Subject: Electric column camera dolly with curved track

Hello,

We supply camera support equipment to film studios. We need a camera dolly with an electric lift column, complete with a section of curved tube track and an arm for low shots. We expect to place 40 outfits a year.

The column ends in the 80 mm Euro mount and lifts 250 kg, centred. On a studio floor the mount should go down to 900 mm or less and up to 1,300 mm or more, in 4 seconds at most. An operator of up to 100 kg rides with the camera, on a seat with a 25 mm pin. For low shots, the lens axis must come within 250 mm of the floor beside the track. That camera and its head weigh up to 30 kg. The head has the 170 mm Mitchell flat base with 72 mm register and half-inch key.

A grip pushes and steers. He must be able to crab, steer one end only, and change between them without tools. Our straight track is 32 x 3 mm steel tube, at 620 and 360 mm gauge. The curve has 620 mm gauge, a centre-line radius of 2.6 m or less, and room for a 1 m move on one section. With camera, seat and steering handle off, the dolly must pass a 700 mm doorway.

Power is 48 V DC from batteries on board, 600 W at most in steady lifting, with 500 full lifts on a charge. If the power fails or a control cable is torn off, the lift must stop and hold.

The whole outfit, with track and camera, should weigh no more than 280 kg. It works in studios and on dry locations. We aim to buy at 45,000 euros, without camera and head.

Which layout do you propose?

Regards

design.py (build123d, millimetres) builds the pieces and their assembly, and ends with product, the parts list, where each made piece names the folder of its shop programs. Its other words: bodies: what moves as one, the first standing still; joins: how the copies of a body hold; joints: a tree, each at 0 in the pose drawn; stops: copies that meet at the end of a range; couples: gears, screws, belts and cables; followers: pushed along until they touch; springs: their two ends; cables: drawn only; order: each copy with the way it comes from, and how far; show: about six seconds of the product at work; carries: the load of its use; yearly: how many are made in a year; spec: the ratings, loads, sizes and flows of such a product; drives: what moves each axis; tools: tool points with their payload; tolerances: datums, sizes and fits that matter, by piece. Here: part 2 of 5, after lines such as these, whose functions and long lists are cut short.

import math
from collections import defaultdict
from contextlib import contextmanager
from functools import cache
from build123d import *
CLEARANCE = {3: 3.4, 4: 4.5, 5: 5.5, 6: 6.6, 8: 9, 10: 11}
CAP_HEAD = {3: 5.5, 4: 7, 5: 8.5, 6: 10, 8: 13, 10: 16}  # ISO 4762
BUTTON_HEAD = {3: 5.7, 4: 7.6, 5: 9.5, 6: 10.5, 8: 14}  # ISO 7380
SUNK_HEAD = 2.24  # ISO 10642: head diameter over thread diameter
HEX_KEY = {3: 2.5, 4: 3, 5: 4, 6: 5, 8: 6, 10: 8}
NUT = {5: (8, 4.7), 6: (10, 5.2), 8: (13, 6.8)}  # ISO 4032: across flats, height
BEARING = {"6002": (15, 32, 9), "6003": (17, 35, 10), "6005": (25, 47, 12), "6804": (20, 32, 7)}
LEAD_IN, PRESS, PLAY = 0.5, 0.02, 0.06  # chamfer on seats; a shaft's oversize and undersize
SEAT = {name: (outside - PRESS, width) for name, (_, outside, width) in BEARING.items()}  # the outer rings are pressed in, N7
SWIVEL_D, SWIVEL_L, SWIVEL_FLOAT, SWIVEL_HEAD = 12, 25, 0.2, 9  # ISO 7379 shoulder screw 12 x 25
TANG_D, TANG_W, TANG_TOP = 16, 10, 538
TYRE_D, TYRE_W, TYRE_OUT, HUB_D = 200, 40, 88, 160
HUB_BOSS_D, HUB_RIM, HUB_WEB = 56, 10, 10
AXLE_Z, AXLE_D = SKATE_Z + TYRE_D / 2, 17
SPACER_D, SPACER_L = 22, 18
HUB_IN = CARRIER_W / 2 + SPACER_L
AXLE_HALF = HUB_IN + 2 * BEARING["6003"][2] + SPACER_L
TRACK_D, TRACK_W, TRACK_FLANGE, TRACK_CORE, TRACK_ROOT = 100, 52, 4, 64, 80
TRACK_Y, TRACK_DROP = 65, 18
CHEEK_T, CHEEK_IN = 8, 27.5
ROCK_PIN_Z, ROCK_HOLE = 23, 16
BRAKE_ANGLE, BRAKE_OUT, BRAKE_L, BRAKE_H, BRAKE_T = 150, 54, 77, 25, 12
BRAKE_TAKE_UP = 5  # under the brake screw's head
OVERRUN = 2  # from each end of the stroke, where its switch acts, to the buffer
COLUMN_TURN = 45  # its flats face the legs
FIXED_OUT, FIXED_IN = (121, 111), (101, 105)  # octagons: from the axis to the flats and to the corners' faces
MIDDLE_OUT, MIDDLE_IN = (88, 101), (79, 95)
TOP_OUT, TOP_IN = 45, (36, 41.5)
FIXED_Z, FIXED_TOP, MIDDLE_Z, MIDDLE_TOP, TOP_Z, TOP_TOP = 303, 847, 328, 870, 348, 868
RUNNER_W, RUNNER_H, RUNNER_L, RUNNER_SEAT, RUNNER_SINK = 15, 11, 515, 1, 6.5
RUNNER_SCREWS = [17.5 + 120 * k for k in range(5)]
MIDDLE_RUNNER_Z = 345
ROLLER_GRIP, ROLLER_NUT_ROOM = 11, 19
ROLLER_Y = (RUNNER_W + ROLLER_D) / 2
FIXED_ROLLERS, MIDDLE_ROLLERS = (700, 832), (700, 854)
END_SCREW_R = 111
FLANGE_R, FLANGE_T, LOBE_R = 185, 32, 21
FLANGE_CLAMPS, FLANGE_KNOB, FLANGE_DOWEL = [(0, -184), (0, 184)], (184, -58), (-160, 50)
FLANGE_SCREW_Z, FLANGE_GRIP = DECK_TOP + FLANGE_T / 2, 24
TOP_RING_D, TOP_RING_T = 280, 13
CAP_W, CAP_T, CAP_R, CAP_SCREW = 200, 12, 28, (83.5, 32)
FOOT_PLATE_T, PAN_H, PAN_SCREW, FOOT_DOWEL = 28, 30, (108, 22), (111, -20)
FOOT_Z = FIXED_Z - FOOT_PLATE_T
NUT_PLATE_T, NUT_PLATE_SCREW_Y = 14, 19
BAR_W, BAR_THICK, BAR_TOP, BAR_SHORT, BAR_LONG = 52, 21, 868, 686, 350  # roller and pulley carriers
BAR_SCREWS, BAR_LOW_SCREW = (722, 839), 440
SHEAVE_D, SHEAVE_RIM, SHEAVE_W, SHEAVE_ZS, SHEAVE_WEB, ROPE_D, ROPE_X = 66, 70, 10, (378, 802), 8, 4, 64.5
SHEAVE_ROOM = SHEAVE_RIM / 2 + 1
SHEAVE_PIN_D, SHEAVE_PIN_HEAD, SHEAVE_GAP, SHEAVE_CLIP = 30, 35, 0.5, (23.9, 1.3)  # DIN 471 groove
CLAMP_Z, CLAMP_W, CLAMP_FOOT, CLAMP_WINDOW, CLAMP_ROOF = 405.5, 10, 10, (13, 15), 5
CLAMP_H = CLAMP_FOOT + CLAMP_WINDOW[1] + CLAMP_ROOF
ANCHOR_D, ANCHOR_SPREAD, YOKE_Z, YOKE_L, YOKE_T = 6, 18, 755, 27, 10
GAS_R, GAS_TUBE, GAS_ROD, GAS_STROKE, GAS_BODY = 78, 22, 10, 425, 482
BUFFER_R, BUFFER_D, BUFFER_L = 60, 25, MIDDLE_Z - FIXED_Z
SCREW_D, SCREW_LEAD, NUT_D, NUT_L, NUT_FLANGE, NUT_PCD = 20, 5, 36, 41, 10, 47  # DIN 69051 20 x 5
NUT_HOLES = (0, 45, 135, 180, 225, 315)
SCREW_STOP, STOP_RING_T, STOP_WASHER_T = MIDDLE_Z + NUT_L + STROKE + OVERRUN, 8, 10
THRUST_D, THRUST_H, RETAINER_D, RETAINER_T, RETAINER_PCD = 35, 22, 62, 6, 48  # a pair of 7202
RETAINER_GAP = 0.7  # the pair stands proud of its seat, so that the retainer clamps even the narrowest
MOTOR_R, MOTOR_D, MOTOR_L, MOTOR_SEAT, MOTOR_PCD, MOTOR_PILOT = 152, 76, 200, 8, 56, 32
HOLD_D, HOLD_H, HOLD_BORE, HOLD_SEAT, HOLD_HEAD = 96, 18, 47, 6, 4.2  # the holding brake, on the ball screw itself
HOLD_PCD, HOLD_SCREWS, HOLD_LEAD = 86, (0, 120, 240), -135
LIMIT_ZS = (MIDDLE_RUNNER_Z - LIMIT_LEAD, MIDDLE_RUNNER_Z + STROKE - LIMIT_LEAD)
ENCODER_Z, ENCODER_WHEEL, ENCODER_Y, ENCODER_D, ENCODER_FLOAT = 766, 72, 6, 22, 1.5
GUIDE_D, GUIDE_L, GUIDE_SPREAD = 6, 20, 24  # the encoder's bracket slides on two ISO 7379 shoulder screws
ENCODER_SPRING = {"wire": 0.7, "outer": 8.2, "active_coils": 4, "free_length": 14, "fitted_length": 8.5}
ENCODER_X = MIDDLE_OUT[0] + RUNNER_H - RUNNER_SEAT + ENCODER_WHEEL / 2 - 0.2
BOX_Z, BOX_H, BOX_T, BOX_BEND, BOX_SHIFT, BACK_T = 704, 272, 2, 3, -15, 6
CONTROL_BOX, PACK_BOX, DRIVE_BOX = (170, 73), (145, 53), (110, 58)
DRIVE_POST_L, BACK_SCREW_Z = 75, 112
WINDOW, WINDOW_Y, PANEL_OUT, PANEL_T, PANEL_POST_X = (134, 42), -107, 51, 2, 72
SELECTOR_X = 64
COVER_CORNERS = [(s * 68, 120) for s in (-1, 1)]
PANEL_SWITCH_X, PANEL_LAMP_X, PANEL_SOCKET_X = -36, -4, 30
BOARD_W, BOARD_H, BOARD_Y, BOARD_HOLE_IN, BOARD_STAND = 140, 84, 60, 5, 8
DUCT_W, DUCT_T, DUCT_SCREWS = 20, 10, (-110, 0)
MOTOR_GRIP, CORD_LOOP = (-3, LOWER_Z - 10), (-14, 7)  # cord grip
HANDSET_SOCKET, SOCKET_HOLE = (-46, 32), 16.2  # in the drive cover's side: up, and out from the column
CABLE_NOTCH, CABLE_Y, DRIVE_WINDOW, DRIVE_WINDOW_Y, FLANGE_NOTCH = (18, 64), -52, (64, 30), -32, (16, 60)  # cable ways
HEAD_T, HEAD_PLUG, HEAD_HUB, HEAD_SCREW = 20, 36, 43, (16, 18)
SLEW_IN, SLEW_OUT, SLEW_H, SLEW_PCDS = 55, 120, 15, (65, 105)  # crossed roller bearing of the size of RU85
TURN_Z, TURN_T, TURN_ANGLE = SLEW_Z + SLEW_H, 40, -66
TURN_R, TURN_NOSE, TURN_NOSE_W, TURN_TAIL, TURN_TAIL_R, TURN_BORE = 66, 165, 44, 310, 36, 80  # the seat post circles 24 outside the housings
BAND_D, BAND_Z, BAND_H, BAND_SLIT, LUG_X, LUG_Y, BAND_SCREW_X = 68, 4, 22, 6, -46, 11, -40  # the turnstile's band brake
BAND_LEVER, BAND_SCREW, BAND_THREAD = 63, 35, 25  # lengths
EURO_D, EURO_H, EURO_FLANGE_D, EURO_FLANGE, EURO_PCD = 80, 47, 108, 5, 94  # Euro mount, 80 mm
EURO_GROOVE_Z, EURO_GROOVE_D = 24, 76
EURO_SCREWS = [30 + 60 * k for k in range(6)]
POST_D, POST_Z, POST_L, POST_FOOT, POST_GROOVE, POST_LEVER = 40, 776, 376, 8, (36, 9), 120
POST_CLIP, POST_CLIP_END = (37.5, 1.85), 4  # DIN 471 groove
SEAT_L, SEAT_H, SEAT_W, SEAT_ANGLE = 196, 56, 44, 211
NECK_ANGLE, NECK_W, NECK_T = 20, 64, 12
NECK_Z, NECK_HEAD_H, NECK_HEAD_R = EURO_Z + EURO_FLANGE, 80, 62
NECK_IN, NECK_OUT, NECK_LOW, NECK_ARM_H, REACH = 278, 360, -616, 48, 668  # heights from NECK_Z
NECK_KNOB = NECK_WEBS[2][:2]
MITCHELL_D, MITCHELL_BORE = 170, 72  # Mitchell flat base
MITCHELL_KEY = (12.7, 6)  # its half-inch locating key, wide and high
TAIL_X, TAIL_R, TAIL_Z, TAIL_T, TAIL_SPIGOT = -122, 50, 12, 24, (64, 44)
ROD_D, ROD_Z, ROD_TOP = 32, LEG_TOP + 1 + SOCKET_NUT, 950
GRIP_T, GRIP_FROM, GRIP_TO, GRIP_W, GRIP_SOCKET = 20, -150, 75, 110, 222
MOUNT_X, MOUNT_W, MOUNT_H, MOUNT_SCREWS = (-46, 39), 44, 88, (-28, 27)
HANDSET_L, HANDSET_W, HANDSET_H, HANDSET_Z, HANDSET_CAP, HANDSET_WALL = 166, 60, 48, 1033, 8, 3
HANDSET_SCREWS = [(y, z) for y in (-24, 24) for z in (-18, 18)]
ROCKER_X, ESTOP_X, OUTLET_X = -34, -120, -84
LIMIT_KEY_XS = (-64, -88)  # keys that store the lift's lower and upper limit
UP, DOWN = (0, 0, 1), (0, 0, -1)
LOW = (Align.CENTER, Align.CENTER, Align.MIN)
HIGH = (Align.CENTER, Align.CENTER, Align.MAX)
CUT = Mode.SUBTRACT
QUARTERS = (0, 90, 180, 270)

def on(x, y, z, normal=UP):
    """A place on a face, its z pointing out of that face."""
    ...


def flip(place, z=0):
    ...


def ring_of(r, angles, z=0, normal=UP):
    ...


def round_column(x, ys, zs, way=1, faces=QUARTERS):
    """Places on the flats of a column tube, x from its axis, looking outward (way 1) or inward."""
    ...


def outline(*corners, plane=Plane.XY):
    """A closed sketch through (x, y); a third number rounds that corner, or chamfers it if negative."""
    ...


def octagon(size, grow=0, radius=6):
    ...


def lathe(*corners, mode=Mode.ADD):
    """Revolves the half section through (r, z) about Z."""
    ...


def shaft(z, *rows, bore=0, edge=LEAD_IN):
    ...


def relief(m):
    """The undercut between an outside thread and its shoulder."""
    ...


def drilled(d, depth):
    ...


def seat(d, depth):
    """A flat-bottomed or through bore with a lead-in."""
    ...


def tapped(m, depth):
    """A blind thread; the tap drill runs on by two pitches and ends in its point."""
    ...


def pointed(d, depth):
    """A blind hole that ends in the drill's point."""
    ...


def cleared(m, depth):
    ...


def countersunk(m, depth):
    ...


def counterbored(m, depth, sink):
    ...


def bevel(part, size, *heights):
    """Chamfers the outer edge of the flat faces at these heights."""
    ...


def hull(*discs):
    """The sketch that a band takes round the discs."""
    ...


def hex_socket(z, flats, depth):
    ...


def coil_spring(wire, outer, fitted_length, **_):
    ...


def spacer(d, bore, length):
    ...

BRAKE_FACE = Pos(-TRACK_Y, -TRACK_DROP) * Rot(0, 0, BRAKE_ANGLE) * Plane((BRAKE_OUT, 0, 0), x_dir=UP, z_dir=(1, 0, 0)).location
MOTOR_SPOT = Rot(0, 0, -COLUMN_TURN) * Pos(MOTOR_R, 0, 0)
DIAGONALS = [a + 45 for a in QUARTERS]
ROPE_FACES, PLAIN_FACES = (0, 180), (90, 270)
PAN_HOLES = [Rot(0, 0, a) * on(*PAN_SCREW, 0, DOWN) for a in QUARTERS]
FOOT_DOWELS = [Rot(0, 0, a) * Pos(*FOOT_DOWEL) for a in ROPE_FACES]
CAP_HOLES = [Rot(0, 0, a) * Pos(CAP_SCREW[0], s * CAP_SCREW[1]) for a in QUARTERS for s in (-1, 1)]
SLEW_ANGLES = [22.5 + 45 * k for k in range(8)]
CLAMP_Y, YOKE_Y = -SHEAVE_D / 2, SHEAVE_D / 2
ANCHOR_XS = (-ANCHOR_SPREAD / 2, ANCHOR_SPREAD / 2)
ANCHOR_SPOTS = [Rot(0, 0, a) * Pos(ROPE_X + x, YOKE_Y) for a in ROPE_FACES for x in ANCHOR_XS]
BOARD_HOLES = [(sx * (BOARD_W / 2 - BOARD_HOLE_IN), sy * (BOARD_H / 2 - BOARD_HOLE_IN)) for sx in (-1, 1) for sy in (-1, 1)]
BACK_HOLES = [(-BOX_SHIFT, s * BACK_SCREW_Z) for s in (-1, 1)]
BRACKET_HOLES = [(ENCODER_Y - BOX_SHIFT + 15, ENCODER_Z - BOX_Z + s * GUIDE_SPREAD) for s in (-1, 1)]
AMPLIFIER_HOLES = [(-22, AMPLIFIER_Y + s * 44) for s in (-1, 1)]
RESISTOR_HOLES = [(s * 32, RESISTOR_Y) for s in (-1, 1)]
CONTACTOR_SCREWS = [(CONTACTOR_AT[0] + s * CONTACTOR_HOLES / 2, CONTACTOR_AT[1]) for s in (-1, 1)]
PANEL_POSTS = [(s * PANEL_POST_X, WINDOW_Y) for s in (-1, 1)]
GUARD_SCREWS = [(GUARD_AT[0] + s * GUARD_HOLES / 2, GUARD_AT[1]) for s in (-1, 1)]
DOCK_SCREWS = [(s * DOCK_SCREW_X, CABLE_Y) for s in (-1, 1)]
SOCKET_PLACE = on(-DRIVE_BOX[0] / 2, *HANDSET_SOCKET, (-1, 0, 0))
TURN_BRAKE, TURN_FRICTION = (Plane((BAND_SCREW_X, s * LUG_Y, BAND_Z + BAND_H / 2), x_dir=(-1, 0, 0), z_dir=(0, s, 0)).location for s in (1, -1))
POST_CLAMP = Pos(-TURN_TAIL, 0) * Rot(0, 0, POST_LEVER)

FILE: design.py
def make_axle_spacer():
    return spacer(SPACER_D - PLAY, AXLE_D + 0.1, SPACER_L)


HUB_DISH = AXLE_HALF - HUB_IN


def turned_hub():
    outside, width = SEAT["6003"]
    face, inner = TYRE_OUT - HUB_IN, TYRE_OUT - TYRE_W - HUB_IN
    with BuildPart() as part:
        lathe((outside / 2, 0, -LEAD_IN), (HUB_BOSS_D / 2 - inner, 0), (HUB_BOSS_D / 2, inner), (HUB_D / 2, inner), (HUB_D / 2, face), (HUB_D / 2 - 10, face), (HUB_D / 2 - 15, HUB_DISH),
              (outside / 2, HUB_DISH, -LEAD_IN), (outside / 2, HUB_DISH - width), (15, HUB_DISH - width), (15, width), (outside / 2, width))
    return part.part


def make_wheel_hub():
    with BuildPart() as part:
        add(turned_hub())
        with BuildSketch():
            Circle(HUB_D / 2 - HUB_RIM)
            Circle(HUB_BOSS_D / 2 + 2, mode=CUT)
        extrude(amount=HUB_DISH - HUB_WEB, mode=CUT)
    return part.part


def make_studio_tyre():
    inner = TYRE_OUT - TYRE_W - HUB_IN
    with BuildPart() as part:
        lathe((HUB_D / 2, inner), (TYRE_D / 2, inner, 5), (TYRE_D / 2, inner + TYRE_W, 5), (HUB_D / 2, inner + TYRE_W))
    return part.part


def make_wheel_screw():
    """Knurled: releases a studio wheel by hand."""
    with BuildPart() as part:
        shaft(-16, (8, 16 - relief(8)[1]), relief(8), (22, 1), (32, 7))
    return part.part


def make_bogie_cheek():
    with BuildPart() as part:
        with BuildSketch():
            add(hull((-TRACK_Y, -TRACK_DROP, BRAKE_H / 2 + 3), (TRACK_Y, -TRACK_DROP, BRAKE_H / 2 + 3), (0, ROCK_PIN_Z, ROCK_HOLE)))
            with Locations(Pos(-TRACK_Y, -TRACK_DROP) * Rot(0, 0, BRAKE_ANGLE)):
                Rectangle(BRAKE_OUT, BRAKE_H, align=(Align.MIN, Align.CENTER))
        extrude(amount=CHEEK_T)
        for (x, y), d in (((0, 0), SPACER_D), ((0, ROCK_PIN_Z), ROCK_HOLE), ((-TRACK_Y, -TRACK_DROP), 8.2), ((TRACK_Y, -TRACK_DROP), 8.2)):
            with Locations((x, y, CHEEK_T)):
                drilled(d, CHEEK_T)
        with Locations(Pos(0, 0, CHEEK_T / 2) * BRAKE_FACE):
            tapped(4, 10)
    return part.part


def make_track_wheel():
    outside, width = SEAT["6002"]
    end, inner = TRACK_W / 2, TRACK_W / 2 - TRACK_FLANGE
    half = [(14, end - width), (outside / 2, end - width), (outside / 2, end, -LEAD_IN), (TRACK_D / 2, end, -1), (TRACK_D / 2, inner), (TRACK_CORE / 2, inner)]
    with BuildPart() as part:
        lathe(*half, *[(r, -z, *rest) for r, z, *rest in half[::-1]])
    return part.part


def make_track_tread():
    side, rim = TRACK_W / 2 - TRACK_FLANGE, TRACK_D / 2 - 1
    with BuildPart() as part:
        with BuildSketch(Plane.XZ):
            with BuildLine():
                Polyline((rim, side), (TRACK_CORE / 2, side), (TRACK_CORE / 2, -side), (rim, -side))
                ThreePointArc((rim, -side), (TRACK_ROOT / 2, 0), (rim, side))
            make_face()
        revolve(axis=Axis.Z)
    return part.part


def make_track_wheel_pin():
    inner = TRACK_W / 2 - BEARING["6002"][2]
    with BuildPart() as part:
        shaft(-CHEEK_IN, (15, CHEEK_IN - inner), (19, 2 * inner), (15, CHEEK_IN - inner))
        with Locations((0, 0, CHEEK_IN), on(0, 0, -CHEEK_IN, DOWN)):
            tapped(8, 15)
    return part.part


def make_brake_bar():
    with BuildPart() as part:
        with BuildSketch():
            RectangleRounded(BRAKE_L, BRAKE_H, 4)
        extrude(amount=BRAKE_T)
        bevel(part, 1, BRAKE_T)
        with Locations((0, 0, BRAKE_T)):
            drilled(8, BRAKE_T)
            with GridLocations(2 * CHEEK_IN + CHEEK_T, 0, 2, 1):
                counterbored(4, BRAKE_T, 4.5)
    return part.part


BRAKE_SHANK = BRAKE_OUT + BRAKE_T + BRAKE_TAKE_UP - TRACK_ROOT / 2


def make_brake_screw():
    """Its tip presses into the groove of the track wheel."""
    with BuildPart() as part:
        shaft(-BRAKE_SHANK, (8, BRAKE_SHANK - relief(8)[1]), relief(8), (22, 12), edge=1)
    return part.part


# ================================================================ fixed column
SEAT_GROOVE = RUNNER_W + PLAY


def runner_seats(face, length):
    """Milled, so that they are straight and square to each other."""
    with BuildSketch() as sketch:
        with PolarLocations(face, 4):
            Rectangle(2 * RUNNER_SEAT, SEAT_GROOVE)
    extrude(sketch.sketch, amount=length, mode=CUT)


def fixed_section():
    with BuildSketch() as sketch:
        add(octagon(FIXED_OUT))
        add(octagon(FIXED_IN), mode=CUT)
    return sketch.sketch


def middle_section():
    with BuildSketch() as sketch:
        add(octagon(MIDDLE_OUT))
        add(octagon(MIDDLE_IN), mode=CUT)
    return sketch.sketch


def top_section():
    with BuildSketch() as sketch:
        RectangleRounded(2 * TOP_OUT, 2 * TOP_OUT, 6)
        add(octagon(TOP_IN), mode=CUT)
    return sketch.sketch


BOX_FACES = {"control": 180, "front pack": 270, "rear pack": 0, "sensor": 90}
DRIVE_FACE, DUCT_FACE = 135, 225
ROLLER_BORE = 8.02


def make_fixed_tube():
    wall, thin, height = FIXED_OUT[0] - FIXED_IN[0], FIXED_OUT[1] - FIXED_IN[1], FIXED_TOP - FIXED_Z
    back_screws = [BOX_Z + y - FIXED_Z for _, y in BACK_HOLES]
    with BuildPart() as part:
        extrude(fixed_section(), amount=height)
        with Locations(*ring_of(END_SCREW_R, QUARTERS, height), *ring_of(END_SCREW_R, QUARTERS, 0, DOWN)):
            tapped(8, 19)
        with Locations(*[flip(at) for at in FOOT_DOWELS]):
            drilled(ROLLER_BORE, 14)
            pointed(7.7, 17)
        with Locations(*round_column(FIXED_OUT[0], [BRACKET_HOLES[0][0] + BOX_SHIFT], [BOX_Z + y - FIXED_Z for _, y in BRACKET_HOLES], faces=[BOX_FACES["sensor"]])):
            pointed(6, 5)  # room for the tips of the encoder's guide screws
        with Locations(*round_column(FIXED_OUT[0], (-ROLLER_Y, ROLLER_Y), [z - FIXED_Z for z in FIXED_ROLLERS])):
            drilled(ROLLER_BORE, wall)
            drilled(ROLLER_NUT_ROOM, wall - ROLLER_GRIP)
        with Locations(*round_column(FIXED_OUT[0], [0], [FLANGE_SCREW_Z - FIXED_Z])):
            drilled(10, wall)
        with Locations(*round_column(FIXED_OUT[0], [0], back_screws)):
            tapped(6, 14)
        with Locations(*round_column(FIXED_OUT[0], [0], [z - FIXED_Z for z in LIMIT_ZS], faces=[BOX_FACES["sensor"]])):
            drilled(8, wall)
        with Locations(*round_column(FIXED_OUT[1], [0], back_screws, faces=[DRIVE_FACE])):
            drilled(6, thin)
        with Locations(*round_column(FIXED_OUT[1], [0], [BOX_Z + y - FIXED_Z for y in (*DUCT_SCREWS, BACK_SCREW_Z + 10)], faces=[DUCT_FACE])):
            drilled(5, thin)
        with Locations(*round_column(FIXED_OUT[1], MOTOR_GRIP[:1], [MOTOR_GRIP[1] - FIXED_Z], faces=[DRIVE_FACE])):
            drilled(5, thin)
        with BuildSketch(Plane.XZ.offset(-FIXED_OUT[0])):  # the measuring wheel's window
            with Locations((-ENCODER_Y, ENCODER_Z - FIXED_Z)):
                SlotOverall(ENCODER_WHEEL + 6, 14, rotation=90)
        extrude(amount=wall, mode=CUT)
    return part.part


def make_column_flange():
    """Drawn square to the chassis. Like the nut plate and the head block, it is milled to suit the tubes of each lot as measured."""
    lobes = (*FLANGE_CLAMPS, FLANGE_KNOB)
    with BuildPart() as part:
        with BuildSketch() as plan:
            Circle(FLANGE_R)
            with Locations(*lobes):
                Circle(LOBE_R)
            fillet([v for v in plan.vertices() if abs(math.hypot(v.X, v.Y) - FLANGE_R) < 1e-3 and min(math.dist((v.X, v.Y), c) for c in lobes) < LOBE_R + 1], 12)
            add(octagon(FIXED_OUT, 0.1).rotate(Axis.Z, COLUMN_TURN), mode=CUT)
            with Locations((-FIXED_OUT[1], 0)):
                RectangleRounded(2 * FLANGE_NOTCH[0], FLANGE_NOTCH[1], 6, mode=CUT)
        extrude(amount=FLANGE_T)
        bevel(part, 2, FLANGE_T)
        with Locations(*[(*xy, FLANGE_T) for xy in lobes]):
            cleared(10, FLANGE_T)
        with Locations((*FLANGE_DOWEL, FLANGE_T)):
            drilled(8.1, FLANGE_T)
        with Locations(*round_column(FLANGE_R, [0], [FLANGE_T / 2], faces=DIAGONALS)):
            counterbored(10, FLANGE_R - FIXED_OUT[0], FLANGE_R - FIXED_OUT[0] - FLANGE_GRIP)
    return part.part


def runner_gaps(face):
    with BuildSketch() as sketch:
        with PolarLocations(face, 4):
            RectangleRounded(2 * RUNNER_H + 1, RUNNER_W + 5, 3.5)
    return sketch.sketch


def make_top_ring():
    with BuildPart() as part:
        with BuildSketch():
            Circle(TOP_RING_D / 2)
            add(octagon(MIDDLE_OUT, 1.5, 7.5), mode=CUT)
            add(runner_gaps(MIDDLE_OUT[0]), mode=CUT)
        extrude(amount=TOP_RING_T)
        bevel(part, 1.5, TOP_RING_T)
        with Locations(*ring_of(END_SCREW_R, QUARTERS, TOP_RING_T)):
            countersunk(8, TOP_RING_T)
    return part.part


def foot_outline():
    with BuildSketch() as sketch:
        add(octagon(FIXED_OUT))
        with Locations(MOTOR_SPOT * Pos(-MOTOR_R / 4, 0)):
            SlotCenterToCenter(MOTOR_R / 2, MOTOR_D + 2)
        fillet([v for v in sketch.vertices() if abs(v.X - v.Y - FIXED_OUT[1] * math.sqrt(2)) < 1e-3 and abs(v.X + v.Y) < MOTOR_D * 0.75], 9)
    return sketch.sketch


def make_foot_plate():
    """Carries the screw's thrust bearings and brake, the gas springs, the anchor bars and the motor; two dowels centre it on the fixed tube."""
    with BuildPart() as part:
        extrude(foot_outline(), amount=FOOT_PLATE_T)
        with Locations(MOTOR_SPOT):
            with Locations((FIXED_OUT[1] - MOTOR_R, 0, MOTOR_SEAT)):
                Box(2 * MOTOR_D, 2 * MOTOR_D, FOOT_PLATE_T, align=(Align.MIN, Align.CENTER, Align.MIN), mode=CUT)
        with BuildSketch():  # slots, to tighten the belt
            with Locations(MOTOR_SPOT):
                SlotCenterToCenter(3, MOTOR_PILOT + 0.2)
                with PolarLocations(MOTOR_PCD / 2, 4, rotate=False):
                    SlotCenterToCenter(3, CLEARANCE[5])
        extrude(amount=MOTOR_SEAT, mode=CUT)
        with Locations((0, 0, FOOT_PLATE_T)):
            drilled(RETAINER_D + 1, RETAINER_GAP)
            with Locations((0, 0, -RETAINER_GAP)):
                seat(THRUST_D, THRUST_H - RETAINER_GAP)
            drilled(THRUST_D - 5, FOOT_PLATE_T)
            with Locations(*ring_of(RETAINER_PCD / 2, QUARTERS)):
                tapped(5, 12)
            with Locations(*ring_of(GAS_R, DIAGONALS)):
                tapped(8, 12)
            with Locations(*ring_of(BUFFER_R, PLAIN_FACES)):
                drilled(BUFFER_D + 3, OVERRUN)
                tapped(6, OVERRUN + 12)
            with Locations(*ANCHOR_SPOTS):
                cleared(ANCHOR_D, FOOT_PLATE_T)
            with Locations(*FOOT_DOWELS):
                drilled(8 - PRESS, FOOT_PLATE_T)
        with BuildSketch():
            Circle(HOLD_D / 2 + 0.05)
            Circle(HOLD_BORE / 2 - 0.5, mode=CUT)
        extrude(amount=HOLD_SEAT, mode=CUT)
        with Locations(*ring_of(HOLD_PCD / 2, HOLD_SCREWS, HOLD_SEAT, DOWN)):
            tapped(4, 13)
        with Locations(on(0, 0, 0, DOWN)):
            drilled(THRUST_D - 1, 3)  # for the lock nut's socket
        with Locations(*ring_of(END_SCREW_R, QUARTERS, 0, DOWN)):
            counterbored(8, FOOT_PLATE_T, 9)
        with Locations(*PAN_HOLES):
            tapped(5, 14)
    return part.part


def make_belt_pan():
    with BuildPart() as part:
        extrude(foot_outline(), amount=PAN_H)
        bevel(part, 2, 0)
        with BuildSketch(Plane.XY.offset(3)):
            Circle(PAN_SCREW[0] - 12)
            with Locations(MOTOR_SPOT * Pos(-MOTOR_R / 2, 0)):
                SlotCenterToCenter(MOTOR_R, MOTOR_D - 5)
        extrude(amount=PAN_H, mode=CUT)
        with Locations(Rot(0, 0, HOLD_LEAD) * Pos(FIXED_IN[1], 0, PAN_H)):
            Box(30, 8, 8, align=HIGH, mode=CUT)  # the brake lead's way
        with Locations(*PAN_HOLES):
            counterbored(5, PAN_H, 6)
    return part.part


def make_bearing_retainer():
    """Holds the thrust bearings down against the gas springs."""
    with BuildPart() as part:
        shaft(0, (RETAINER_D, RETAINER_T), bore=THRUST_D - 6)
        with Locations(*ring_of(RETAINER_PCD / 2, QUARTERS, RETAINER_T)):
            countersunk(5, RETAINER_T)
    return part.part


def make_stop_washer():
    """Backs the rubber ring that ends the upward stroke."""
    return spacer(NUT_D, CLEARANCE[6], STOP_WASHER_T)


def make_stop_ring():
    with BuildPart() as part:
        with BuildSketch():
            Circle(NUT_D / 2)
            Circle(SCREW_D / 2 + 0.4, mode=CUT)
        extrude(amount=STOP_RING_T)
    return part.part


ANCHOR_Z = FOOT_Z - 10
ANCHOR_L = YOKE_Z + YOKE_T - ANCHOR_Z
ANCHOR_THREADS = (FIXED_Z + 10 - ANCHOR_Z, YOKE_T + 2)


def make_anchor_bar():
    """Two hold each rope to the foot plate, and bear 1.3 kN each in tension; their nuts share the load between the ropes."""
    with BuildPart() as part:
        shaft(0, (ANCHOR_D, ANCHOR_L))
    return part.part


def make_anchor_yoke():
    """The rope has a swaged stop above it and one below."""
    with BuildPart() as part:
        Box(YOKE_L, YOKE_T, YOKE_T, align=LOW)
        with Locations((0, 0, YOKE_T)):
            drilled(ROPE_D + 0.2, YOKE_T)
        with Locations(*[(x, 0, YOKE_T) for x in ANCHOR_XS]):
            drilled(ANCHOR_D, YOKE_T)
    return part.part


ROPE_CLAMP_OUT, ROPE_CLAMP_EAR, ROPE_CLAMP_T = 75, 23, 7
WINDOW_TOP, PINCH_Z = CLAMP_H / 2 - CLAMP_ROOF, (CLAMP_FOOT - CLAMP_H) / 2


def make_rope_clamp():
    """The top stage hangs on a swaged stop in its window. The rope's other end, which pulls only if that stage is held up, is drawn tight and pinched."""
    high, face, end = CLAMP_H / 2, TOP_OUT + ROPE_CLAMP_T, ROPE_CLAMP_EAR + 8
    with BuildPart() as part:
        with BuildSketch(Plane.XZ):
            add(outline((TOP_OUT, -end), (face, -end, 1), (face, -high, 3), (ROPE_CLAMP_OUT, -high, 2), (ROPE_CLAMP_OUT, high, 2), (face, high, 3), (face, end, 1), (TOP_OUT, end)))
            with Locations((ROPE_X, WINDOW_TOP)):
                RectangleRounded(*CLAMP_WINDOW, 2.5, align=(Align.CENTER, Align.MAX), mode=CUT)
        extrude(amount=CLAMP_W / 2, both=True)
        with Locations((ROPE_X, 0, high)):
            drilled(ROPE_D + 0.2, CLAMP_H)
        with Locations(on(ROPE_CLAMP_OUT, 0, PINCH_Z, (1, 0, 0))):
            tapped(6, ROPE_CLAMP_OUT - ROPE_X + 2)
        with Locations(*[on(face, 0, s * ROPE_CLAMP_EAR, (1, 0, 0)) for s in (-1, 1)]):
            cleared(5, ROPE_CLAMP_T)
    return part.part


# ================================================================ middle and top stages
def carrier_screws(x, low):
    """The screws of the four carriers, x from the axis; heights from low."""
    return (round_column(x, (-ROLLER_Y, ROLLER_Y), [z - low for z in BAR_SCREWS])
            + round_column(x, (-ROLLER_Y, ROLLER_Y), [BAR_LOW_SCREW - low], faces=ROPE_FACES))


def make_middle_tube():
    wall, height = MIDDLE_OUT[0] - MIDDLE_IN[0], MIDDLE_TOP - MIDDLE_Z
    with BuildPart() as part:
        extrude(middle_section(), amount=height)
        runner_seats(MIDDLE_OUT[0], height)
        with Locations(*round_column(MIDDLE_OUT[0], [0], [MIDDLE_RUNNER_Z - MIDDLE_Z + z for z in RUNNER_SCREWS])):
            drilled(5, wall)
        with Locations(*carrier_screws(MIDDLE_OUT[0], MIDDLE_Z), *round_column(MIDDLE_OUT[0], (-NUT_PLATE_SCREW_Y, NUT_PLATE_SCREW_Y), [NUT_PLATE_T / 2 + 1])):
            countersunk(6, wall)
        with Locations(*[Pos(0, 0, height) * hole for hole in CAP_HOLES]):
            tapped(5, 15)
    return part.part


def make_runner():
    with BuildPart() as part:
        Box(RUNNER_L, RUNNER_W, RUNNER_H, align=(Align.MIN, Align.CENTER, Align.MIN))
        with Locations(*[(x, 0, RUNNER_H) for x in RUNNER_SCREWS]):
            counterbored(5, RUNNER_H, RUNNER_SINK)
    return part.part


def make_nut_plate():
    """Plugs the middle stage and takes the ball nut."""
    with BuildPart() as part:
        extrude(octagon(MIDDLE_IN, -0.1), amount=NUT_PLATE_T)
        bevel(part, LEAD_IN, NUT_PLATE_T)
        with BuildSketch():  # the anchor bars and their nuts pass here
            with Locations(*[Rot(0, 0, a) * Pos(ROPE_X + ANCHOR_SPREAD / 2, YOKE_Y) for a in ROPE_FACES]):
                SlotCenterToCenter(2 * ANCHOR_SPREAD, 13)
        extrude(amount=NUT_PLATE_T, mode=CUT)
        with Locations(on(0, 0, 0, DOWN)):
            seat(NUT_D, NUT_PLATE_T)
        with Locations((0, 0, NUT_PLATE_T)):
            with Locations(*ring_of(NUT_PCD / 2, NUT_HOLES)):
                drilled(6, NUT_PLATE_T)
            with Locations(*ring_of(GAS_R, DIAGONALS)):
                drilled(GAS_ROD + 6, NUT_PLATE_T)
        with Locations(*round_column(MIDDLE_IN[0] - 0.1, (-NUT_PLATE_SCREW_Y, NUT_PLATE_SCREW_Y), [NUT_PLATE_T / 2 + 1])):
            tapped(6, 13)
    return part.part


def make_middle_cap():
    with BuildPart() as part:
        with BuildSketch():
            RectangleRounded(CAP_W, CAP_W, CAP_R)
            RectangleRounded(2 * TOP_OUT + 2, 2 * TOP_OUT + 2, 7, mode=CUT)
            add(runner_gaps(TOP_OUT), mode=CUT)
        extrude(amount=CAP_T)
        bevel(part, 1.5, CAP_T)
        with Locations(*[Pos(0, 0, CAP_T) * hole for hole in CAP_HOLES]):
            countersunk(5, CAP_T)
        with Locations(*ring_of(GAS_R, DIAGONALS, CAP_T)):
            countersunk(6, CAP_T)
    return part.part


def carrier(low, screws, sheaves):
    """Lies on its back against the tube's wall; its rollers are set to a gauge on the bench. x is the height in the column."""
    with BuildPart() as part:
        with BuildSketch():
            with Locations(((low + BAR_TOP) / 2, 0)):
                RectangleRounded(BAR_TOP - low, BAR_W, 3)
        extrude(amount=BAR_THICK)
        with Locations(*[(x, s * ROLLER_Y, BAR_THICK) for x in MIDDLE_ROLLERS for s in (-1, 1)]):
            drilled(ROLLER_BORE, BAR_THICK)
        with Locations(*[(x, 0, 0) for x in MIDDLE_ROLLERS]):
            Box(ROLLER_NUT_ROOM, BAR_W, BAR_THICK - ROLLER_GRIP, align=LOW, mode=CUT)
        with Locations(*[(x, s * ROLLER_Y, BAR_THICK) for x in screws for s in (-1, 1)]):
            drilled(6, BAR_THICK)
        for x in sheaves:
            with Locations((x, 0, SHEAVE_WEB)):
                Cylinder(SHEAVE_ROOM, BAR_THICK, align=LOW, mode=CUT)
                Box(SHEAVE_ROOM, BAR_W, BAR_THICK, align=(Align.MAX, Align.CENTER, Align.MIN), mode=CUT)
            with Locations(on(x, 0, 0, DOWN)):
                drilled(SHEAVE_PIN_D, SHEAVE_WEB)
                drilled(SHEAVE_PIN_HEAD + 1, 2)
    return part.part


def make_roller_carrier():
    return carrier(BAR_SHORT, BAR_SCREWS, ())


def make_pulley_carrier():
    return carrier(BAR_LONG, (*BAR_SCREWS, BAR_LOW_SCREW), SHEAVE_ZS)


def make_sheave_pin():
    """Pressed in from the carrier's back; its groove takes a DIN 471 circlip, which bears no thrust."""
    bore, _, width = BEARING["6005"]
    with BuildPart() as part:
        shaft(0, (SHEAVE_PIN_HEAD, 2), (SHEAVE_PIN_D + 2 * PRESS, SHEAVE_WEB + SHEAVE_GAP - 2), (bore, width), SHEAVE_CLIP, (bore, 1.2), edge=0.3)
    return part.part


def make_rope_sheave():
    """Its bearing bears 5.85 kN at rest, twice the 2.95 kN of both falls at full payload."""
    with BuildPart() as part:
        shaft(0, (SHEAVE_RIM, SHEAVE_W), bore=SEAT["6005"][0])
        with BuildSketch(Plane.XZ):
            with Locations((SHEAVE_D / 2 + 5, SHEAVE_W / 2)):
                SlotCenterToCenter(10, ROPE_D + 0.2)
        revolve(axis=Axis.Z, mode=CUT)
    return part.part


def make_top_tube():
    wall, height = TOP_OUT - TOP_IN[0], TOP_TOP - TOP_Z
    with BuildPart() as part:
        extrude(top_section(), amount=height)
        runner_seats(TOP_OUT, height)
        with Locations(*round_column(TOP_OUT, [0], RUNNER_SCREWS)):
            drilled(5, wall)
        with Locations(*round_column(TOP_OUT, (-HEAD_SCREW[0], HEAD_SCREW[0]), [height - HEAD_SCREW[1]])):
            countersunk(6, wall)
        with Locations(*round_column(TOP_OUT, [CLAMP_Y], [CLAMP_Z + CLAMP_H / 2 - TOP_Z + s * ROPE_CLAMP_EAR for s in (-1, 1)], faces=ROPE_FACES)):
            tapped(5, 11)
    return part.part


def make_head_block():
    """Plugs the top stage; its hub centres the slewing ring and is the turnstile's brake drum."""
    with BuildPart() as part:
        with BuildSketch():
            RectangleRounded(2 * TOP_OUT, 2 * TOP_OUT, 6)
        extrude(amount=HEAD_T - 1)
        extrude(octagon(TOP_IN, -0.1), amount=HEAD_PLUG, dir=DOWN)
        bevel(part, 1, -HEAD_PLUG)
        shaft(HEAD_T - 1, (80, 1), (SLEW_IN, HEAD_HUB))
        with Locations(*ring_of(SLEW_PCDS[0] / 2, SLEW_ANGLES, HEAD_T)):
            tapped(5, 13)
        with Locations(*round_column(TOP_IN[0] - 0.1, (-HEAD_SCREW[0], HEAD_SCREW[0]), [-HEAD_SCREW[1]])):
            tapped(6, 13)
    return part.part


# ================================================================ turnstile, seat arm and gooseneck
TURN_SIDE = math.degrees(math.acos((TURN_R - TURN_NOSE_W / 2) / (TURN_NOSE - TURN_NOSE_W / 2)))
TURN_SOCKETS = [Rot(0, 0, -TURN_SIDE) * on(TURN_R, y, TURN_T / 2, (1, 0, 0)) for y in (18, 46, 112)]  # accessory threads


def make_turnstile():
    with BuildPart() as part:
        extrude(hull((TURN_NOSE - TURN_NOSE_W / 2, 0, TURN_NOSE_W / 2), (0, 0, TURN_R)), amount=TURN_T, dir=UP)
        extrude(hull((0, 0, TURN_R), (-TURN_TAIL, 0, TURN_TAIL_R)), amount=TURN_T, dir=UP)
        bevel(part, 1.5, 0, TURN_T)
        with Locations((0, 0, TURN_T)):
            seat(TURN_BORE, TURN_T)
        with Locations(on(0, 0, 0, DOWN)):
            drilled(TURN_BORE + 10, 1)
        with Locations(*ring_of(SLEW_PCDS[1] / 2, SLEW_ANGLES, 0, DOWN)):
            tapped(5, 13)
        with Locations(*ring_of(EURO_PCD / 2, EURO_SCREWS, TURN_T)):
            tapped(5, 14)
        with Locations((-TURN_TAIL, 0, TURN_T)):
            seat(POST_D, TURN_T)
        with BuildSketch(Plane.XY.offset(BAND_Z)):  # takes the brake band's lugs
            with Locations((LUG_X - 4, 0)):
                RectangleRounded(24, 2 * LUG_Y + 4, 4.5, align=(Align.MIN, Align.CENTER))
        extrude(amount=TURN_T, mode=CUT)
        with Locations(*[hole * Pos(0, 0, TURN_R) for hole in (TURN_FRICTION, TURN_BRAKE)]):
            drilled(8, TURN_R)
            cleared(8, TURN_R - BAND_THREAD - 2)
        with Locations(POST_CLAMP * on(TURN_TAIL_R, 0, TURN_T / 2, (1, 0, 0))):
            drilled(8, TURN_TAIL_R)
        with Locations(*TURN_SOCKETS):
            tapped(8, 14)
    return part.part


def make_brake_band():
    """Its lugs lie between the lever and the drag screw, which close it on the head block's hub and take its torque without backlash.
    45 N on the lever gives 2.4 kN and holds about 75 N m."""
    with BuildPart() as part:
        with BuildSketch() as plan:
            Circle(BAND_D / 2)
            Rectangle(-LUG_X, 2 * LUG_Y, align=(Align.MAX, Align.CENTER))
            fillet([v for v in plan.vertices() if LUG_X + 1 < v.X < 0], 4)
            Circle(SLEW_IN / 2, mode=CUT)
            Rectangle(-LUG_X, BAND_SLIT, align=(Align.MAX, Align.CENTER), mode=CUT)
        extrude(amount=BAND_H)
    return part.part


def make_euro_mount():
    r, groove = EURO_D / 2 - PLAY / 2, EURO_GROOVE_D / 2
    with BuildPart() as part:
        lathe((30, -6, -LEAD_IN), (TURN_BORE / 2 - PLAY / 2, -6, -LEAD_IN), (TURN_BORE / 2 - PLAY / 2, 0), (EURO_FLANGE_D / 2, 0), (EURO_FLANGE_D / 2, EURO_FLANGE, -LEAD_IN), (r, EURO_FLANGE),
              (r, EURO_GROOVE_Z - 7), (groove, EURO_GROOVE_Z - 7), (groove, EURO_GROOVE_Z + 7), (r, EURO_GROOVE_Z + 7), (r, EURO_H, -1.5), (30, EURO_H, -LEAD_IN))
        with Locations(*ring_of(EURO_PCD / 2, EURO_SCREWS, EURO_FLANGE)):
            countersunk(5, EURO_FLANGE)
    return part.part


def make_seat_post():
    """The seat arm's lever bears in its lower groove; a circlip in the upper one catches it if its own lever is slackened."""
    land, d = (SEAT_H - POST_GROOVE[1]) / 2, POST_D - PLAY
    shank = POST_L - POST_FOOT - land - POST_GROOVE[1] - POST_CLIP[1] - POST_CLIP_END
    with BuildPart() as part:
        shaft(0, (POST_D + 8, POST_FOOT), (d, land), POST_GROOVE, (d, shank), POST_CLIP, (d, POST_CLIP_END))
    return part.part

def make_seat_arm():
    with BuildPart() as part:
        with BuildSketch() as plan:
            with Locations((SEAT_L / 2, 0)):
                SlotCenterToCenter(SEAT_L, SEAT_W)
            Circle(POST_D / 2 + 12)
            fillet([v for v in plan.vertices() if 1 < v.X < POST_D and abs(v.Y) > 1], 12)
        extrude(amount=SEAT_H)
        bevel(part, 1.5, 0, SEAT_H)
        with Locations((0, 0, SEAT_H)):
            seat(POST_D, SEAT_H)
        with Locations((SEAT_L, 0, SEAT_H)):
            seat(25, SEAT_H - 10)  # takes a seat's 25 mm pin
        for side in (-1, 1):
            with BuildSketch(Plane.XZ.offset(side * SEAT_W / 2)):
                with Locations((SEAT_L / 2 + 12, SEAT_H / 2)):
                    SlotOverall(SEAT_L - 56, SEAT_H - 16)
            extrude(amount=-side * 10, mode=CUT)
        with Locations(on(-POST_D / 2 - 12, 0, SEAT_H / 2, (-1, 0, 0))):
            drilled(8, 20)
    return part.part


NECK_ROOT, NECK_TIP = 60, REACH - MITCHELL_D / 2


def make_gooseneck_side():
    arm = NECK_LOW + NECK_ARM_H
    with BuildPart() as part:
        with BuildSketch():
            add(outline((NECK_ROOT, 0), (90, 0, 30), (NECK_IN, -76, 35), (NECK_IN, NECK_LOW, 65), (NECK_TIP, NECK_LOW), (NECK_TIP, arm), (NECK_OUT, arm, 25),
                        (NECK_OUT, -30, 70), (155, NECK_HEAD_H, 90), (NECK_ROOT, NECK_HEAD_H)))
            with Locations(NECK_KNOB):
                Circle(5, mode=CUT)
        extrude(amount=NECK_T)
    return part.part


def make_gooseneck_web():
    """Joins the two sides; its thread takes an accessory knob."""
    with BuildPart() as part:
        Box(60, NECK_ARM_H - 8, NECK_W - 2 * NECK_T, align=LOW)
        with Locations((0, 0, NECK_W - 2 * NECK_T)):
            drilled(8, NECK_W)
    return part.part


def make_gooseneck_head():
    """Clamps on the Euro mount."""
    with BuildPart() as part:
        extrude(hull((0, 0, NECK_HEAD_R), (NECK_ROOT - 4, -NECK_W / 2 - 4, 4), (NECK_ROOT - 4, NECK_W / 2 + 4, 4)), amount=NECK_HEAD_H, dir=UP)
        with Locations(on(0, 0, 0, DOWN)):
            seat(EURO_D, EURO_H - EURO_FLANGE + 2)
        with Locations(on(0, NECK_HEAD_R, EURO_GROOVE_Z - EURO_FLANGE, (0, 1, 0))):
            drilled(10, NECK_HEAD_R / 2)
    return part.part


def make_mitchell_ring():
    with BuildPart() as part:
        extrude(hull((0, 0, MITCHELL_D / 2), (4 - MITCHELL_D / 2, NECK_W / 2 + 4, 4), (4 - MITCHELL_D / 2, -NECK_W / 2 - 4, 4)), amount=NECK_ARM_H, dir=UP)
        with Locations(on(0, 0, 0, DOWN)):
            seat(MITCHELL_BORE, NECK_ARM_H)
        Box(MITCHELL_D, MITCHELL_KEY[0] + 0.1, MITCHELL_KEY[1] + 0.5, align=(Align.MIN, Align.CENTER, Align.MIN), mode=CUT)  # the key slot
    return part.part


def make_gooseneck_tail():
    with BuildPart() as part:
        with BuildSketch():
            with Locations((TAIL_X, 0)):
                Circle(TAIL_R)
                Rectangle(-TAIL_X, 2 * TAIL_R, align=(Align.MIN, Align.CENTER))
            Circle(NECK_HEAD_R, mode=CUT)
            with Locations((-42, 0)):
                Rectangle(2 * NECK_HEAD_R, 4 * TAIL_R, align=(Align.MIN, Align.CENTER), mode=CUT)
        extrude(amount=TAIL_T)
        with Locations(on(TAIL_X, 0, 0, DOWN)):
            counterbored(10, TAIL_T, 11)
    return part.part


def make_tail_spigot():
    d, height = TAIL_SPIGOT
    with BuildPart() as part:
        shaft(0, (d, height), edge=1.5)
        with Locations(on(0, 0, 0, DOWN)):
            tapped(10, 20)
        with Locations((0, 0, height)):
            tapped(8, 13)
    return part.part


def make_clamp_screw():
    """Knurled: holds the column's flange down on the deck."""
    with BuildPart() as part:
        shaft(-FLANGE_T - 20, (10, 22), (8, FLANGE_T - 2), (30, 22), edge=1)
    return part.part


# ================================================================ housings
BOX_CORNER = BOX_BEND + BOX_T


def cover(width, depth):
    """A folded tray, open toward z = 0."""
    def channel(span, plane):
        out, inside, top = span / 2, span / 2 - BOX_T, depth - BOX_T
        return outline((-out, 0), (-inside, 0), (-inside, top, BOX_BEND), (inside, top, BOX_BEND), (inside, 0), (out, 0), (out, depth, BOX_CORNER), (-out, depth, BOX_CORNER), plane=plane)

    skirt = depth - BOX_CORNER - BOX_T
    with BuildPart() as part:
        extrude(channel(width, Plane.XZ), amount=BOX_H / 2 - BOX_CORNER - BOX_T, both=True)
        extrude(channel(BOX_H, Plane.YZ), amount=width / 2 - BOX_CORNER - BOX_T, both=True)
        with GridLocations(width - BOX_T, 0, 2, 1):
            Box(BOX_T, BOX_H - 2 * BOX_T - 1, skirt, align=LOW)
        with GridLocations(0, BOX_H - BOX_T, 1, 2):
            Box(width - 2 * BOX_T - 1, BOX_T, skirt, align=LOW)
        with Locations((0, 0, depth)):
            cleared(6, BOX_T)
    return part.part


def make_control_cover():
    with BuildPart() as part:
        add(cover(*CONTROL_BOX))
        with BuildSketch(Plane.XY.offset(CONTROL_BOX[1])):
            with Locations((0, WINDOW_Y + 3)):
                RectangleRounded(*WINDOW, 5)
            with GridLocations(2 * SELECTOR_X, 0, 2, 1):
                Circle(5)
            with Locations(*COVER_CORNERS):
                Circle(CLEARANCE[4] / 2)
        extrude(amount=-BOX_T, mode=CUT)
    return part.part


def make_pack_cover():
    return cover(*PACK_BOX)


VENT_YS = [s * y for s in (-1, 1) for y in range(60, 120, 10)]


def make_drive_cover():
    with BuildPart() as part:
        add(cover(*DRIVE_BOX))
        with BuildSketch(Plane.XY.offset(DRIVE_BOX[1])):  # vents for the amplifier and the braking resistor
            with Locations(*[(0, y) for y in VENT_YS]):
                SlotOverall(70, 4)
        extrude(amount=-BOX_T, mode=CUT)
        with Locations(SOCKET_PLACE):
            drilled(SOCKET_HOLE, BOX_T)
    return part.part


def back_plate(width, threads=(), window=None, notches=True):
    """Screwed to the column; the cover's pillar stands in its middle."""
    with BuildPart() as part:
        with BuildSketch():
            RectangleRounded(width - 2 * BOX_T - 1, BOX_H - 2 * BOX_T - 1, 3)
            if notches:
                with Locations(*[(s * (width / 2 - BOX_T), CABLE_Y) for s in (-1, 1)]):
                    RectangleRounded(2 * CABLE_NOTCH[0], CABLE_NOTCH[1], 5, mode=CUT)
            if window:
                add(window, mode=CUT)
        extrude(amount=BACK_T)
        with Locations(*[(*xy, BACK_T) for xy in BACK_HOLES], on(0, 0, 0, DOWN)):
            countersunk(6, BACK_T)
        for m, spots in threads:
            with Locations(*[(*xy, BACK_T) for xy in spots]):
                drilled(m, BACK_T)
    return part.part


def make_control_back():
    return back_plate(CONTROL_BOX[0], [(3, [(x, y + BOARD_Y) for x, y in BOARD_HOLES]), (4, CONTACTOR_SCREWS + GUARD_SCREWS + PANEL_POSTS + COVER_CORNERS)])


def make_pack_back():
    return back_plate(PACK_BOX[0], [(4, DOCK_SCREWS)])


def make_sensor_back():
    with BuildSketch() as window:
        with Locations((ENCODER_Y - BOX_SHIFT, ENCODER_Z - BOX_Z)):
            RectangleRounded(14, ENCODER_WHEEL + 6, 3)
            Rectangle(45, ENCODER_D + 8, align=(Align.MIN, Align.CENTER))
        with Locations((-BOX_SHIFT, LIMIT_ZS[1] - BOX_Z)):
            Circle(6)
    return back_plate(PACK_BOX[0], [(5, BRACKET_HOLES)], window.sketch)


def make_drive_back():
    with BuildSketch() as window:
        with Locations((0, DRIVE_WINDOW_Y)):
            RectangleRounded(*DRIVE_WINDOW, 5)
    return back_plate(DRIVE_BOX[0], [(4, AMPLIFIER_HOLES + RESISTOR_HOLES)], window.sketch, notches=False)


def make_drive_post():
    """Holds the drive housing out between its neighbours."""
    with BuildPart() as part:
        shaft(0, (25, DRIVE_POST_L))
        with Locations((0, 0, DRIVE_POST_L), on(0, 0, 0, DOWN)):
            tapped(6, 16)
    return part.part


def make_cover_screw():
    """Knurled: the latch in the middle of each cover."""
    with BuildPart() as part:
        shaft(-12, (6, 12 - relief(6)[1]), relief(6), (26, 4))
        with Locations((0, 0, 4)):
            Box(30, 3, 2, align=HIGH, mode=CUT)
    return part.part


def make_switch_panel():
    with BuildPart() as part:
        with BuildSketch():
            RectangleRounded(2 * PANEL_POST_X + 14, WINDOW[1] + 6, 3)
            with GridLocations(2 * PANEL_POST_X, 0, 2, 1):
                Circle(CLEARANCE[4] / 2, mode=CUT)
            with Locations((PANEL_SWITCH_X, 3)):
                Rectangle(22, 28.5, mode=CUT)
            with Locations((PANEL_LAMP_X, 3)):
                Circle(5, mode=CUT)
            with Locations((PANEL_SOCKET_X, 3)):
                Circle(8, mode=CUT)
        extrude(amount=PANEL_T)
    return part.part


def make_control_board():
    with BuildPart() as part:
        with BuildSketch():
            Rectangle(BOARD_W, BOARD_H)
            with Locations(*BOARD_HOLES):
                Circle(1.6, mode=CUT)
        extrude(amount=1.6)
    return part.part


BRACKET_T, BRACKET_FOOT = 12, GUIDE_L - 2 * ENCODER_FLOAT
ENCODER_UP = ENCODER_X - FIXED_OUT[0] - BACK_T - ENCODER_FLOAT
BRACKET_TOP = ENCODER_UP + ENCODER_D / 2 + 6


def make_encoder_bracket():
    """A saddle that floats on its two guide screws; the springs in its feet press the wheel on the runner with 16 N."""
    end = GUIDE_SPREAD + 7
    half = [(12, -3.5), (12, 0, 2), (end, 0), (end, BRACKET_FOOT, 1), (14, BRACKET_FOOT, 2), (14, BRACKET_TOP, 3)]
    with BuildPart() as part:
        with BuildSketch():
            add(outline(*half, *[(-x, *rest) for x, *rest in half[::-1]]))
            with Locations((0, ENCODER_UP)):
                Circle(ENCODER_D / 2, mode=CUT)
        extrude(amount=BRACKET_T)
        with Locations(*[on(s * GUIDE_SPREAD, BRACKET_FOOT, BRACKET_T / 2, (0, 1, 0)) for s in (-1, 1)]):
            drilled(GUIDE_D + 0.2, BRACKET_FOOT)
            drilled(ENCODER_SPRING["outer"] + 0.3, ENCODER_SPRING["fitted_length"] - ENCODER_FLOAT)
        with Locations(on(0, BRACKET_TOP, BRACKET_T / 2, (0, 1, 0))):
            drilled(4, 12)
    return part.part


def make_encoder_spring():
    return coil_spring(**ENCODER_SPRING)


def make_cable_duct():
    """Holds the leads that cross the front of the column."""
    length = BOX_H - 28
    with BuildPart() as part:
        with BuildSketch():
            with Locations((0, (length - BOX_H) / 2)):
                RectangleRounded(DUCT_W, length, 3)
        extrude(amount=DUCT_T)
        bevel(part, 1, DUCT_T)
        with Locations((0, CABLE_Y, 0)):
            Box(DUCT_W, 14, 7.5, align=LOW, mode=CUT)
        with Locations(*[(0, y, DUCT_T) for y in DUCT_SCREWS]):
            cleared(5, DUCT_T)
    return part.part


def make_cable_clip():
    with BuildPart() as part:
        with BuildSketch():
            RectangleRounded(DUCT_W, 26, 3)
        extrude(amount=DUCT_T + 5)
        bevel(part, 1, DUCT_T + 5)
        with Locations((0, 0, DUCT_T + 5)):
            counterbored(5, DUCT_T + 5, 5)
    return part.part


# ================================================================ steering rod and handset
def make_steering_rod():
    length = ROD_TOP - ROD_Z
    with BuildPart() as part:
        shaft(0, (ROD_D, length), (25, GRIP_T - 2), edge=1)
        with BuildSketch(Plane.XZ):
            SlotCenterToCenter(2 * (TANG_TOP - ROD_Z), TANG_W + 0.2, rotation=90)
        extrude(amount=ROD_D, both=True, mode=CUT)
    return part.part


def make_steering_grip():
    with BuildPart() as part:
        with BuildSketch():
            with Locations(((GRIP_FROM + GRIP_TO) / 2, 0)):
                SlotOverall(GRIP_TO - GRIP_FROM, GRIP_W)
            with Locations((GRIP_FROM + 62, 0)):
                SlotOverall(84, GRIP_W - 40, mode=CUT)
            with Locations((GRIP_TO - 26, 0)):
                SlotOverall(44, 20, rotation=90, mode=CUT)
        extrude(amount=GRIP_T)
        chamfer(part.edges().group_by(Axis.Z)[0] + part.edges().group_by(Axis.Z)[-1], 3)
        with Locations((0, 0, GRIP_T)):
            drilled(25.1, GRIP_T)
        with Locations(*[on(x, 0, 0, DOWN) for x in MOUNT_SCREWS]):
            counterbored(6, GRIP_T, 7)
        with Locations(Pos(GRIP_FROM + GRIP_W / 2, 0) * Rot(0, 0, GRIP_SOCKET) * on(GRIP_W / 2, 0, GRIP_T / 2, (1, 0, 0))):
            tapped(6, 12)  # an accessory thread
    return part.part


MOUNT_BORE_Z = HANDSET_Z - ROD_TOP - GRIP_T


def make_handset_mount():
    with BuildPart() as part:
        extrude(outline((MOUNT_X[0], 0), (MOUNT_X[1], 0), (MOUNT_X[1], MOUNT_H, 12), (MOUNT_X[0], MOUNT_H, 3), plane=Plane.XZ), amount=MOUNT_W / 2, both=True)
        with Locations(on(MOUNT_X[0], 0, MOUNT_BORE_Z, (-1, 0, 0))):
            seat(20, 52)
        with Locations(on(-6, -MOUNT_W / 2, MOUNT_BORE_Z, (0, -1, 0))):
            drilled(8, MOUNT_W / 2)
        with Locations(*[on(x, 0, 0, DOWN) for x in MOUNT_SCREWS]):
            tapped(6, 15)
    return part.part


def handset_cap():
    with BuildPart() as part:
        with BuildSketch():
            RectangleRounded(HANDSET_W + 2, HANDSET_H + 2, 7)
        extrude(amount=HANDSET_CAP)
        bevel(part, 1.5, HANDSET_CAP)
        with Locations(*[(*yz, HANDSET_CAP) for yz in HANDSET_SCREWS]):
            countersunk(3, HANDSET_CAP)
    return part.part


def make_handset_end():
    return handset_cap()


def make_handset_root():
    with BuildPart() as part:
        add(handset_cap())
        shaft(HANDSET_CAP - 1, (20 - PLAY, 51))
    return part.part


def make_handset_case():
    """Runs along -x from its root; the outlet of the coiled cable hangs under it."""
    with BuildPart() as part:
        with BuildSketch(Plane.YZ):
            RectangleRounded(HANDSET_W, HANDSET_H, 6)
        extrude(amount=-HANDSET_L)
        with Locations((OUTLET_X / 2, 0, -HANDSET_H / 2 + 1)):
            Box(-OUTLET_X, 34, 25, align=HIGH)
        with BuildSketch(Plane.YZ):
            RectangleRounded(HANDSET_W - 2 * HANDSET_WALL, HANDSET_H - 2 * HANDSET_WALL, 3)
            with Locations(*HANDSET_SCREWS):
                Circle(5, mode=CUT)
        extrude(amount=-HANDSET_L, mode=CUT)
        with Locations((OUTLET_X / 2, 0, 0)):
            Box(-OUTLET_X - 2 * HANDSET_WALL, 34 - 2 * HANDSET_WALL, HANDSET_H / 2 + 24 - HANDSET_WALL, align=HIGH, mode=CUT)
        with Locations(*[on(x, y, z, (way, 0, 0)) for x, way in ((0, 1), (-HANDSET_L, -1)) for y, z in HANDSET_SCREWS]):
            drilled(4, 7)
        with Locations((ROCKER_X, 0, HANDSET_H / 2)):
            Box(36, 20, HANDSET_WALL, align=HIGH, mode=CUT)
        with Locations(on(ESTOP_X, HANDSET_W / 2, 0, (0, 1, 0))):
            drilled(16.2, HANDSET_WALL)
        with Locations(*[on(x, HANDSET_W / 2, 0, (0, 1, 0)) for x in LIMIT_KEY_XS]):
            drilled(12.2, HANDSET_WALL)
        with Locations(on(OUTLET_X, 0, -HANDSET_H / 2 - 12, (-1, 0, 0))):
            drilled(10.1, HANDSET_WALL)
    return part.part


# ================================================================ standard parts and bought units
def shank(m, length):
    tip = min(0.12 * m, 0.6)
    return (m / 2, 0), (m / 2, -length, -tip), (0, -length)


@cache
def cap_screw(m, length):
    with BuildPart() as part:
        lathe((0, m), (CAP_HEAD[m] / 2, m, -m / 10), (CAP_HEAD[m] / 2, 0), *shank(m, length))
        hex_socket(m, HEX_KEY[m], 0.55 * m)
    return part.part


@cache
def sunk_screw(m, length):
    head = SUNK_HEAD * m / 2
    with BuildPart() as part:
        lathe((0, 0), (head, 0), (m / 2, m / 2 - head), *shank(m, length)[1:])
        hex_socket(0, 0.62 * m, 0.44 * m)
    return part.part


@cache
def button_screw(m, length):
    r, high = BUTTON_HEAD[m] / 2, 0.55 * m
    with BuildPart() as part:
        lathe((0, high), (0.4 * r, high), (0.9 * r, 0.4 * high), (r, 0.15 * high), (r, 0), *shank(m, length))
        hex_socket(high, 0.55 * m, 0.33 * m)
    return part.part


@cache
def set_screw(m, length):
    with BuildPart() as part:
        lathe((0, 0), *shank(m, length))
        hex_socket(0, m / 2, min(0.52 * m, length / 2))
    return part.part


@cache
def dowel(d, length):
    with BuildPart() as part:
        shaft(0, (d, length))
    return part.part


def ring(bore, d, height):
    with BuildPart() as part:
        with BuildSketch():
            Circle(d / 2)
            Circle(bore / 2, mode=CUT)
        extrude(amount=height)
    return part.part


@cache
def nut(m, collar=0):
    flats, high = NUT[m]
    with BuildPart() as part:
        with BuildSketch():
            RegularPolygon(flats / 2, 6, major_radius=False)
        extrude(amount=high)
        lathe((0, 0), (flats / 2 + 0.2 * m, 0, -0.2 * m), (flats / 2 + 0.2 * m, high, -0.2 * m), (0, high), mode=Mode.INTERSECT)
        if collar:
            Cylinder(flats / 2 - 0.5, high + collar, align=LOW)
        Cylinder(m / 2, high + collar, align=LOW, mode=CUT)
    return part.part


def circlip(groove, width, thickness):
    with BuildPart() as part:
        with BuildSketch():
            Circle(groove / 2 + width)
            Circle(groove / 2, mode=CUT)
            Rectangle(groove, groove / 7, align=(Align.MIN, Align.CENTER), mode=CUT)
        extrude(amount=thickness)
    return part.part


def bearing_rings(bore, outside, width):
    middle = bore + 0.32 * (outside - bore)
    return ring(bore, middle, width), ring(middle + 0.2, outside, width)


def make_shoulder_screw():
    with BuildPart() as part:
        shaft(-SWIVEL_L - 16, (10, 13), (7.9, 3), (SWIVEL_D, SWIVEL_L), (18, SWIVEL_HEAD - 1))
        hex_socket(SWIVEL_HEAD - 1, 6, 5)
    return part.part


SHOULDER_SCREW_D = 6  # shoulder diameter, h8
SHOULDER_SCREW_L = 20  # shoulder length, +0.25 / 0
SHOULDER_SCREW_M = 5  # thread, major diameter
SHOULDER_SCREW_PITCH = 0.8  # thread pitch
SHOULDER_SCREW_B = 9.5  # thread length below the shoulder, neck included
SHOULDER_SCREW_NECK = 3.86  # neck diameter between thread and shoulder
SHOULDER_SCREW_NECKW = 2.4  # neck length, without thread
SHOULDER_SCREW_RELIEF = 2  # grinding relief under the head, where the shoulder doesn't guide
SHOULDER_SCREW_HEAD = 10  # head diameter
SHOULDER_SCREW_K = 4.5  # head height
SHOULDER_SCREW_HEX = 3  # hexagon socket, across flats
SHOULDER_SCREW_SOCKET = 2.4  # socket depth


def make_shoulder_screw_screw():
    down = (Align.CENTER, Align.CENTER, Align.MAX)
    with BuildPart() as screw:
        with Locations((0, 0, SHOULDER_SCREW_L + SHOULDER_SCREW_K)):
            Cylinder(SHOULDER_SCREW_HEAD / 2, SHOULDER_SCREW_K, align=down)
        chamfer(screw.edges().group_by(Axis.Z)[-1], 0.04 * SHOULDER_SCREW_HEAD)
        with BuildSketch(Plane.XY.offset(SHOULDER_SCREW_L + SHOULDER_SCREW_K)):
            RegularPolygon(SHOULDER_SCREW_HEX / 2, 6, major_radius=False)
        extrude(amount=-SHOULDER_SCREW_SOCKET, mode=Mode.SUBTRACT)
        with Locations((0, 0, SHOULDER_SCREW_L)):
            Cylinder(0.47 * SHOULDER_SCREW_D, SHOULDER_SCREW_RELIEF, align=down)
        with Locations((0, 0, SHOULDER_SCREW_L - SHOULDER_SCREW_RELIEF)):
            Cylinder(SHOULDER_SCREW_D / 2, SHOULDER_SCREW_L - SHOULDER_SCREW_RELIEF, align=down)  # the ground shoulder
        chamfer(screw.edges().group_by(Axis.Z)[0], 0.03 * SHOULDER_SCREW_D)
        Cylinder(SHOULDER_SCREW_NECK / 2, SHOULDER_SCREW_NECKW, align=down)
        with Locations((0, 0, -SHOULDER_SCREW_NECKW)):
            Cylinder(SHOULDER_SCREW_M / 2, SHOULDER_SCREW_B - SHOULDER_SCREW_NECKW, align=down)  # the thread, at its major diameter
        chamfer(screw.edges().group_by(Axis.Z)[0], 0.6 * SHOULDER_SCREW_PITCH)
    return screw.part


SPRING_PIN_D = 8  # nominal diameter: that of the drilled hole
SPRING_PIN_L = 50  # length
SPRING_PIN_WALL = 1.5  # wall thickness
SPRING_PIN_CHAMFER = 1.8  # length of the tapered ends
SPRING_PIN_SLOT = 0.96  # slot width, fitted
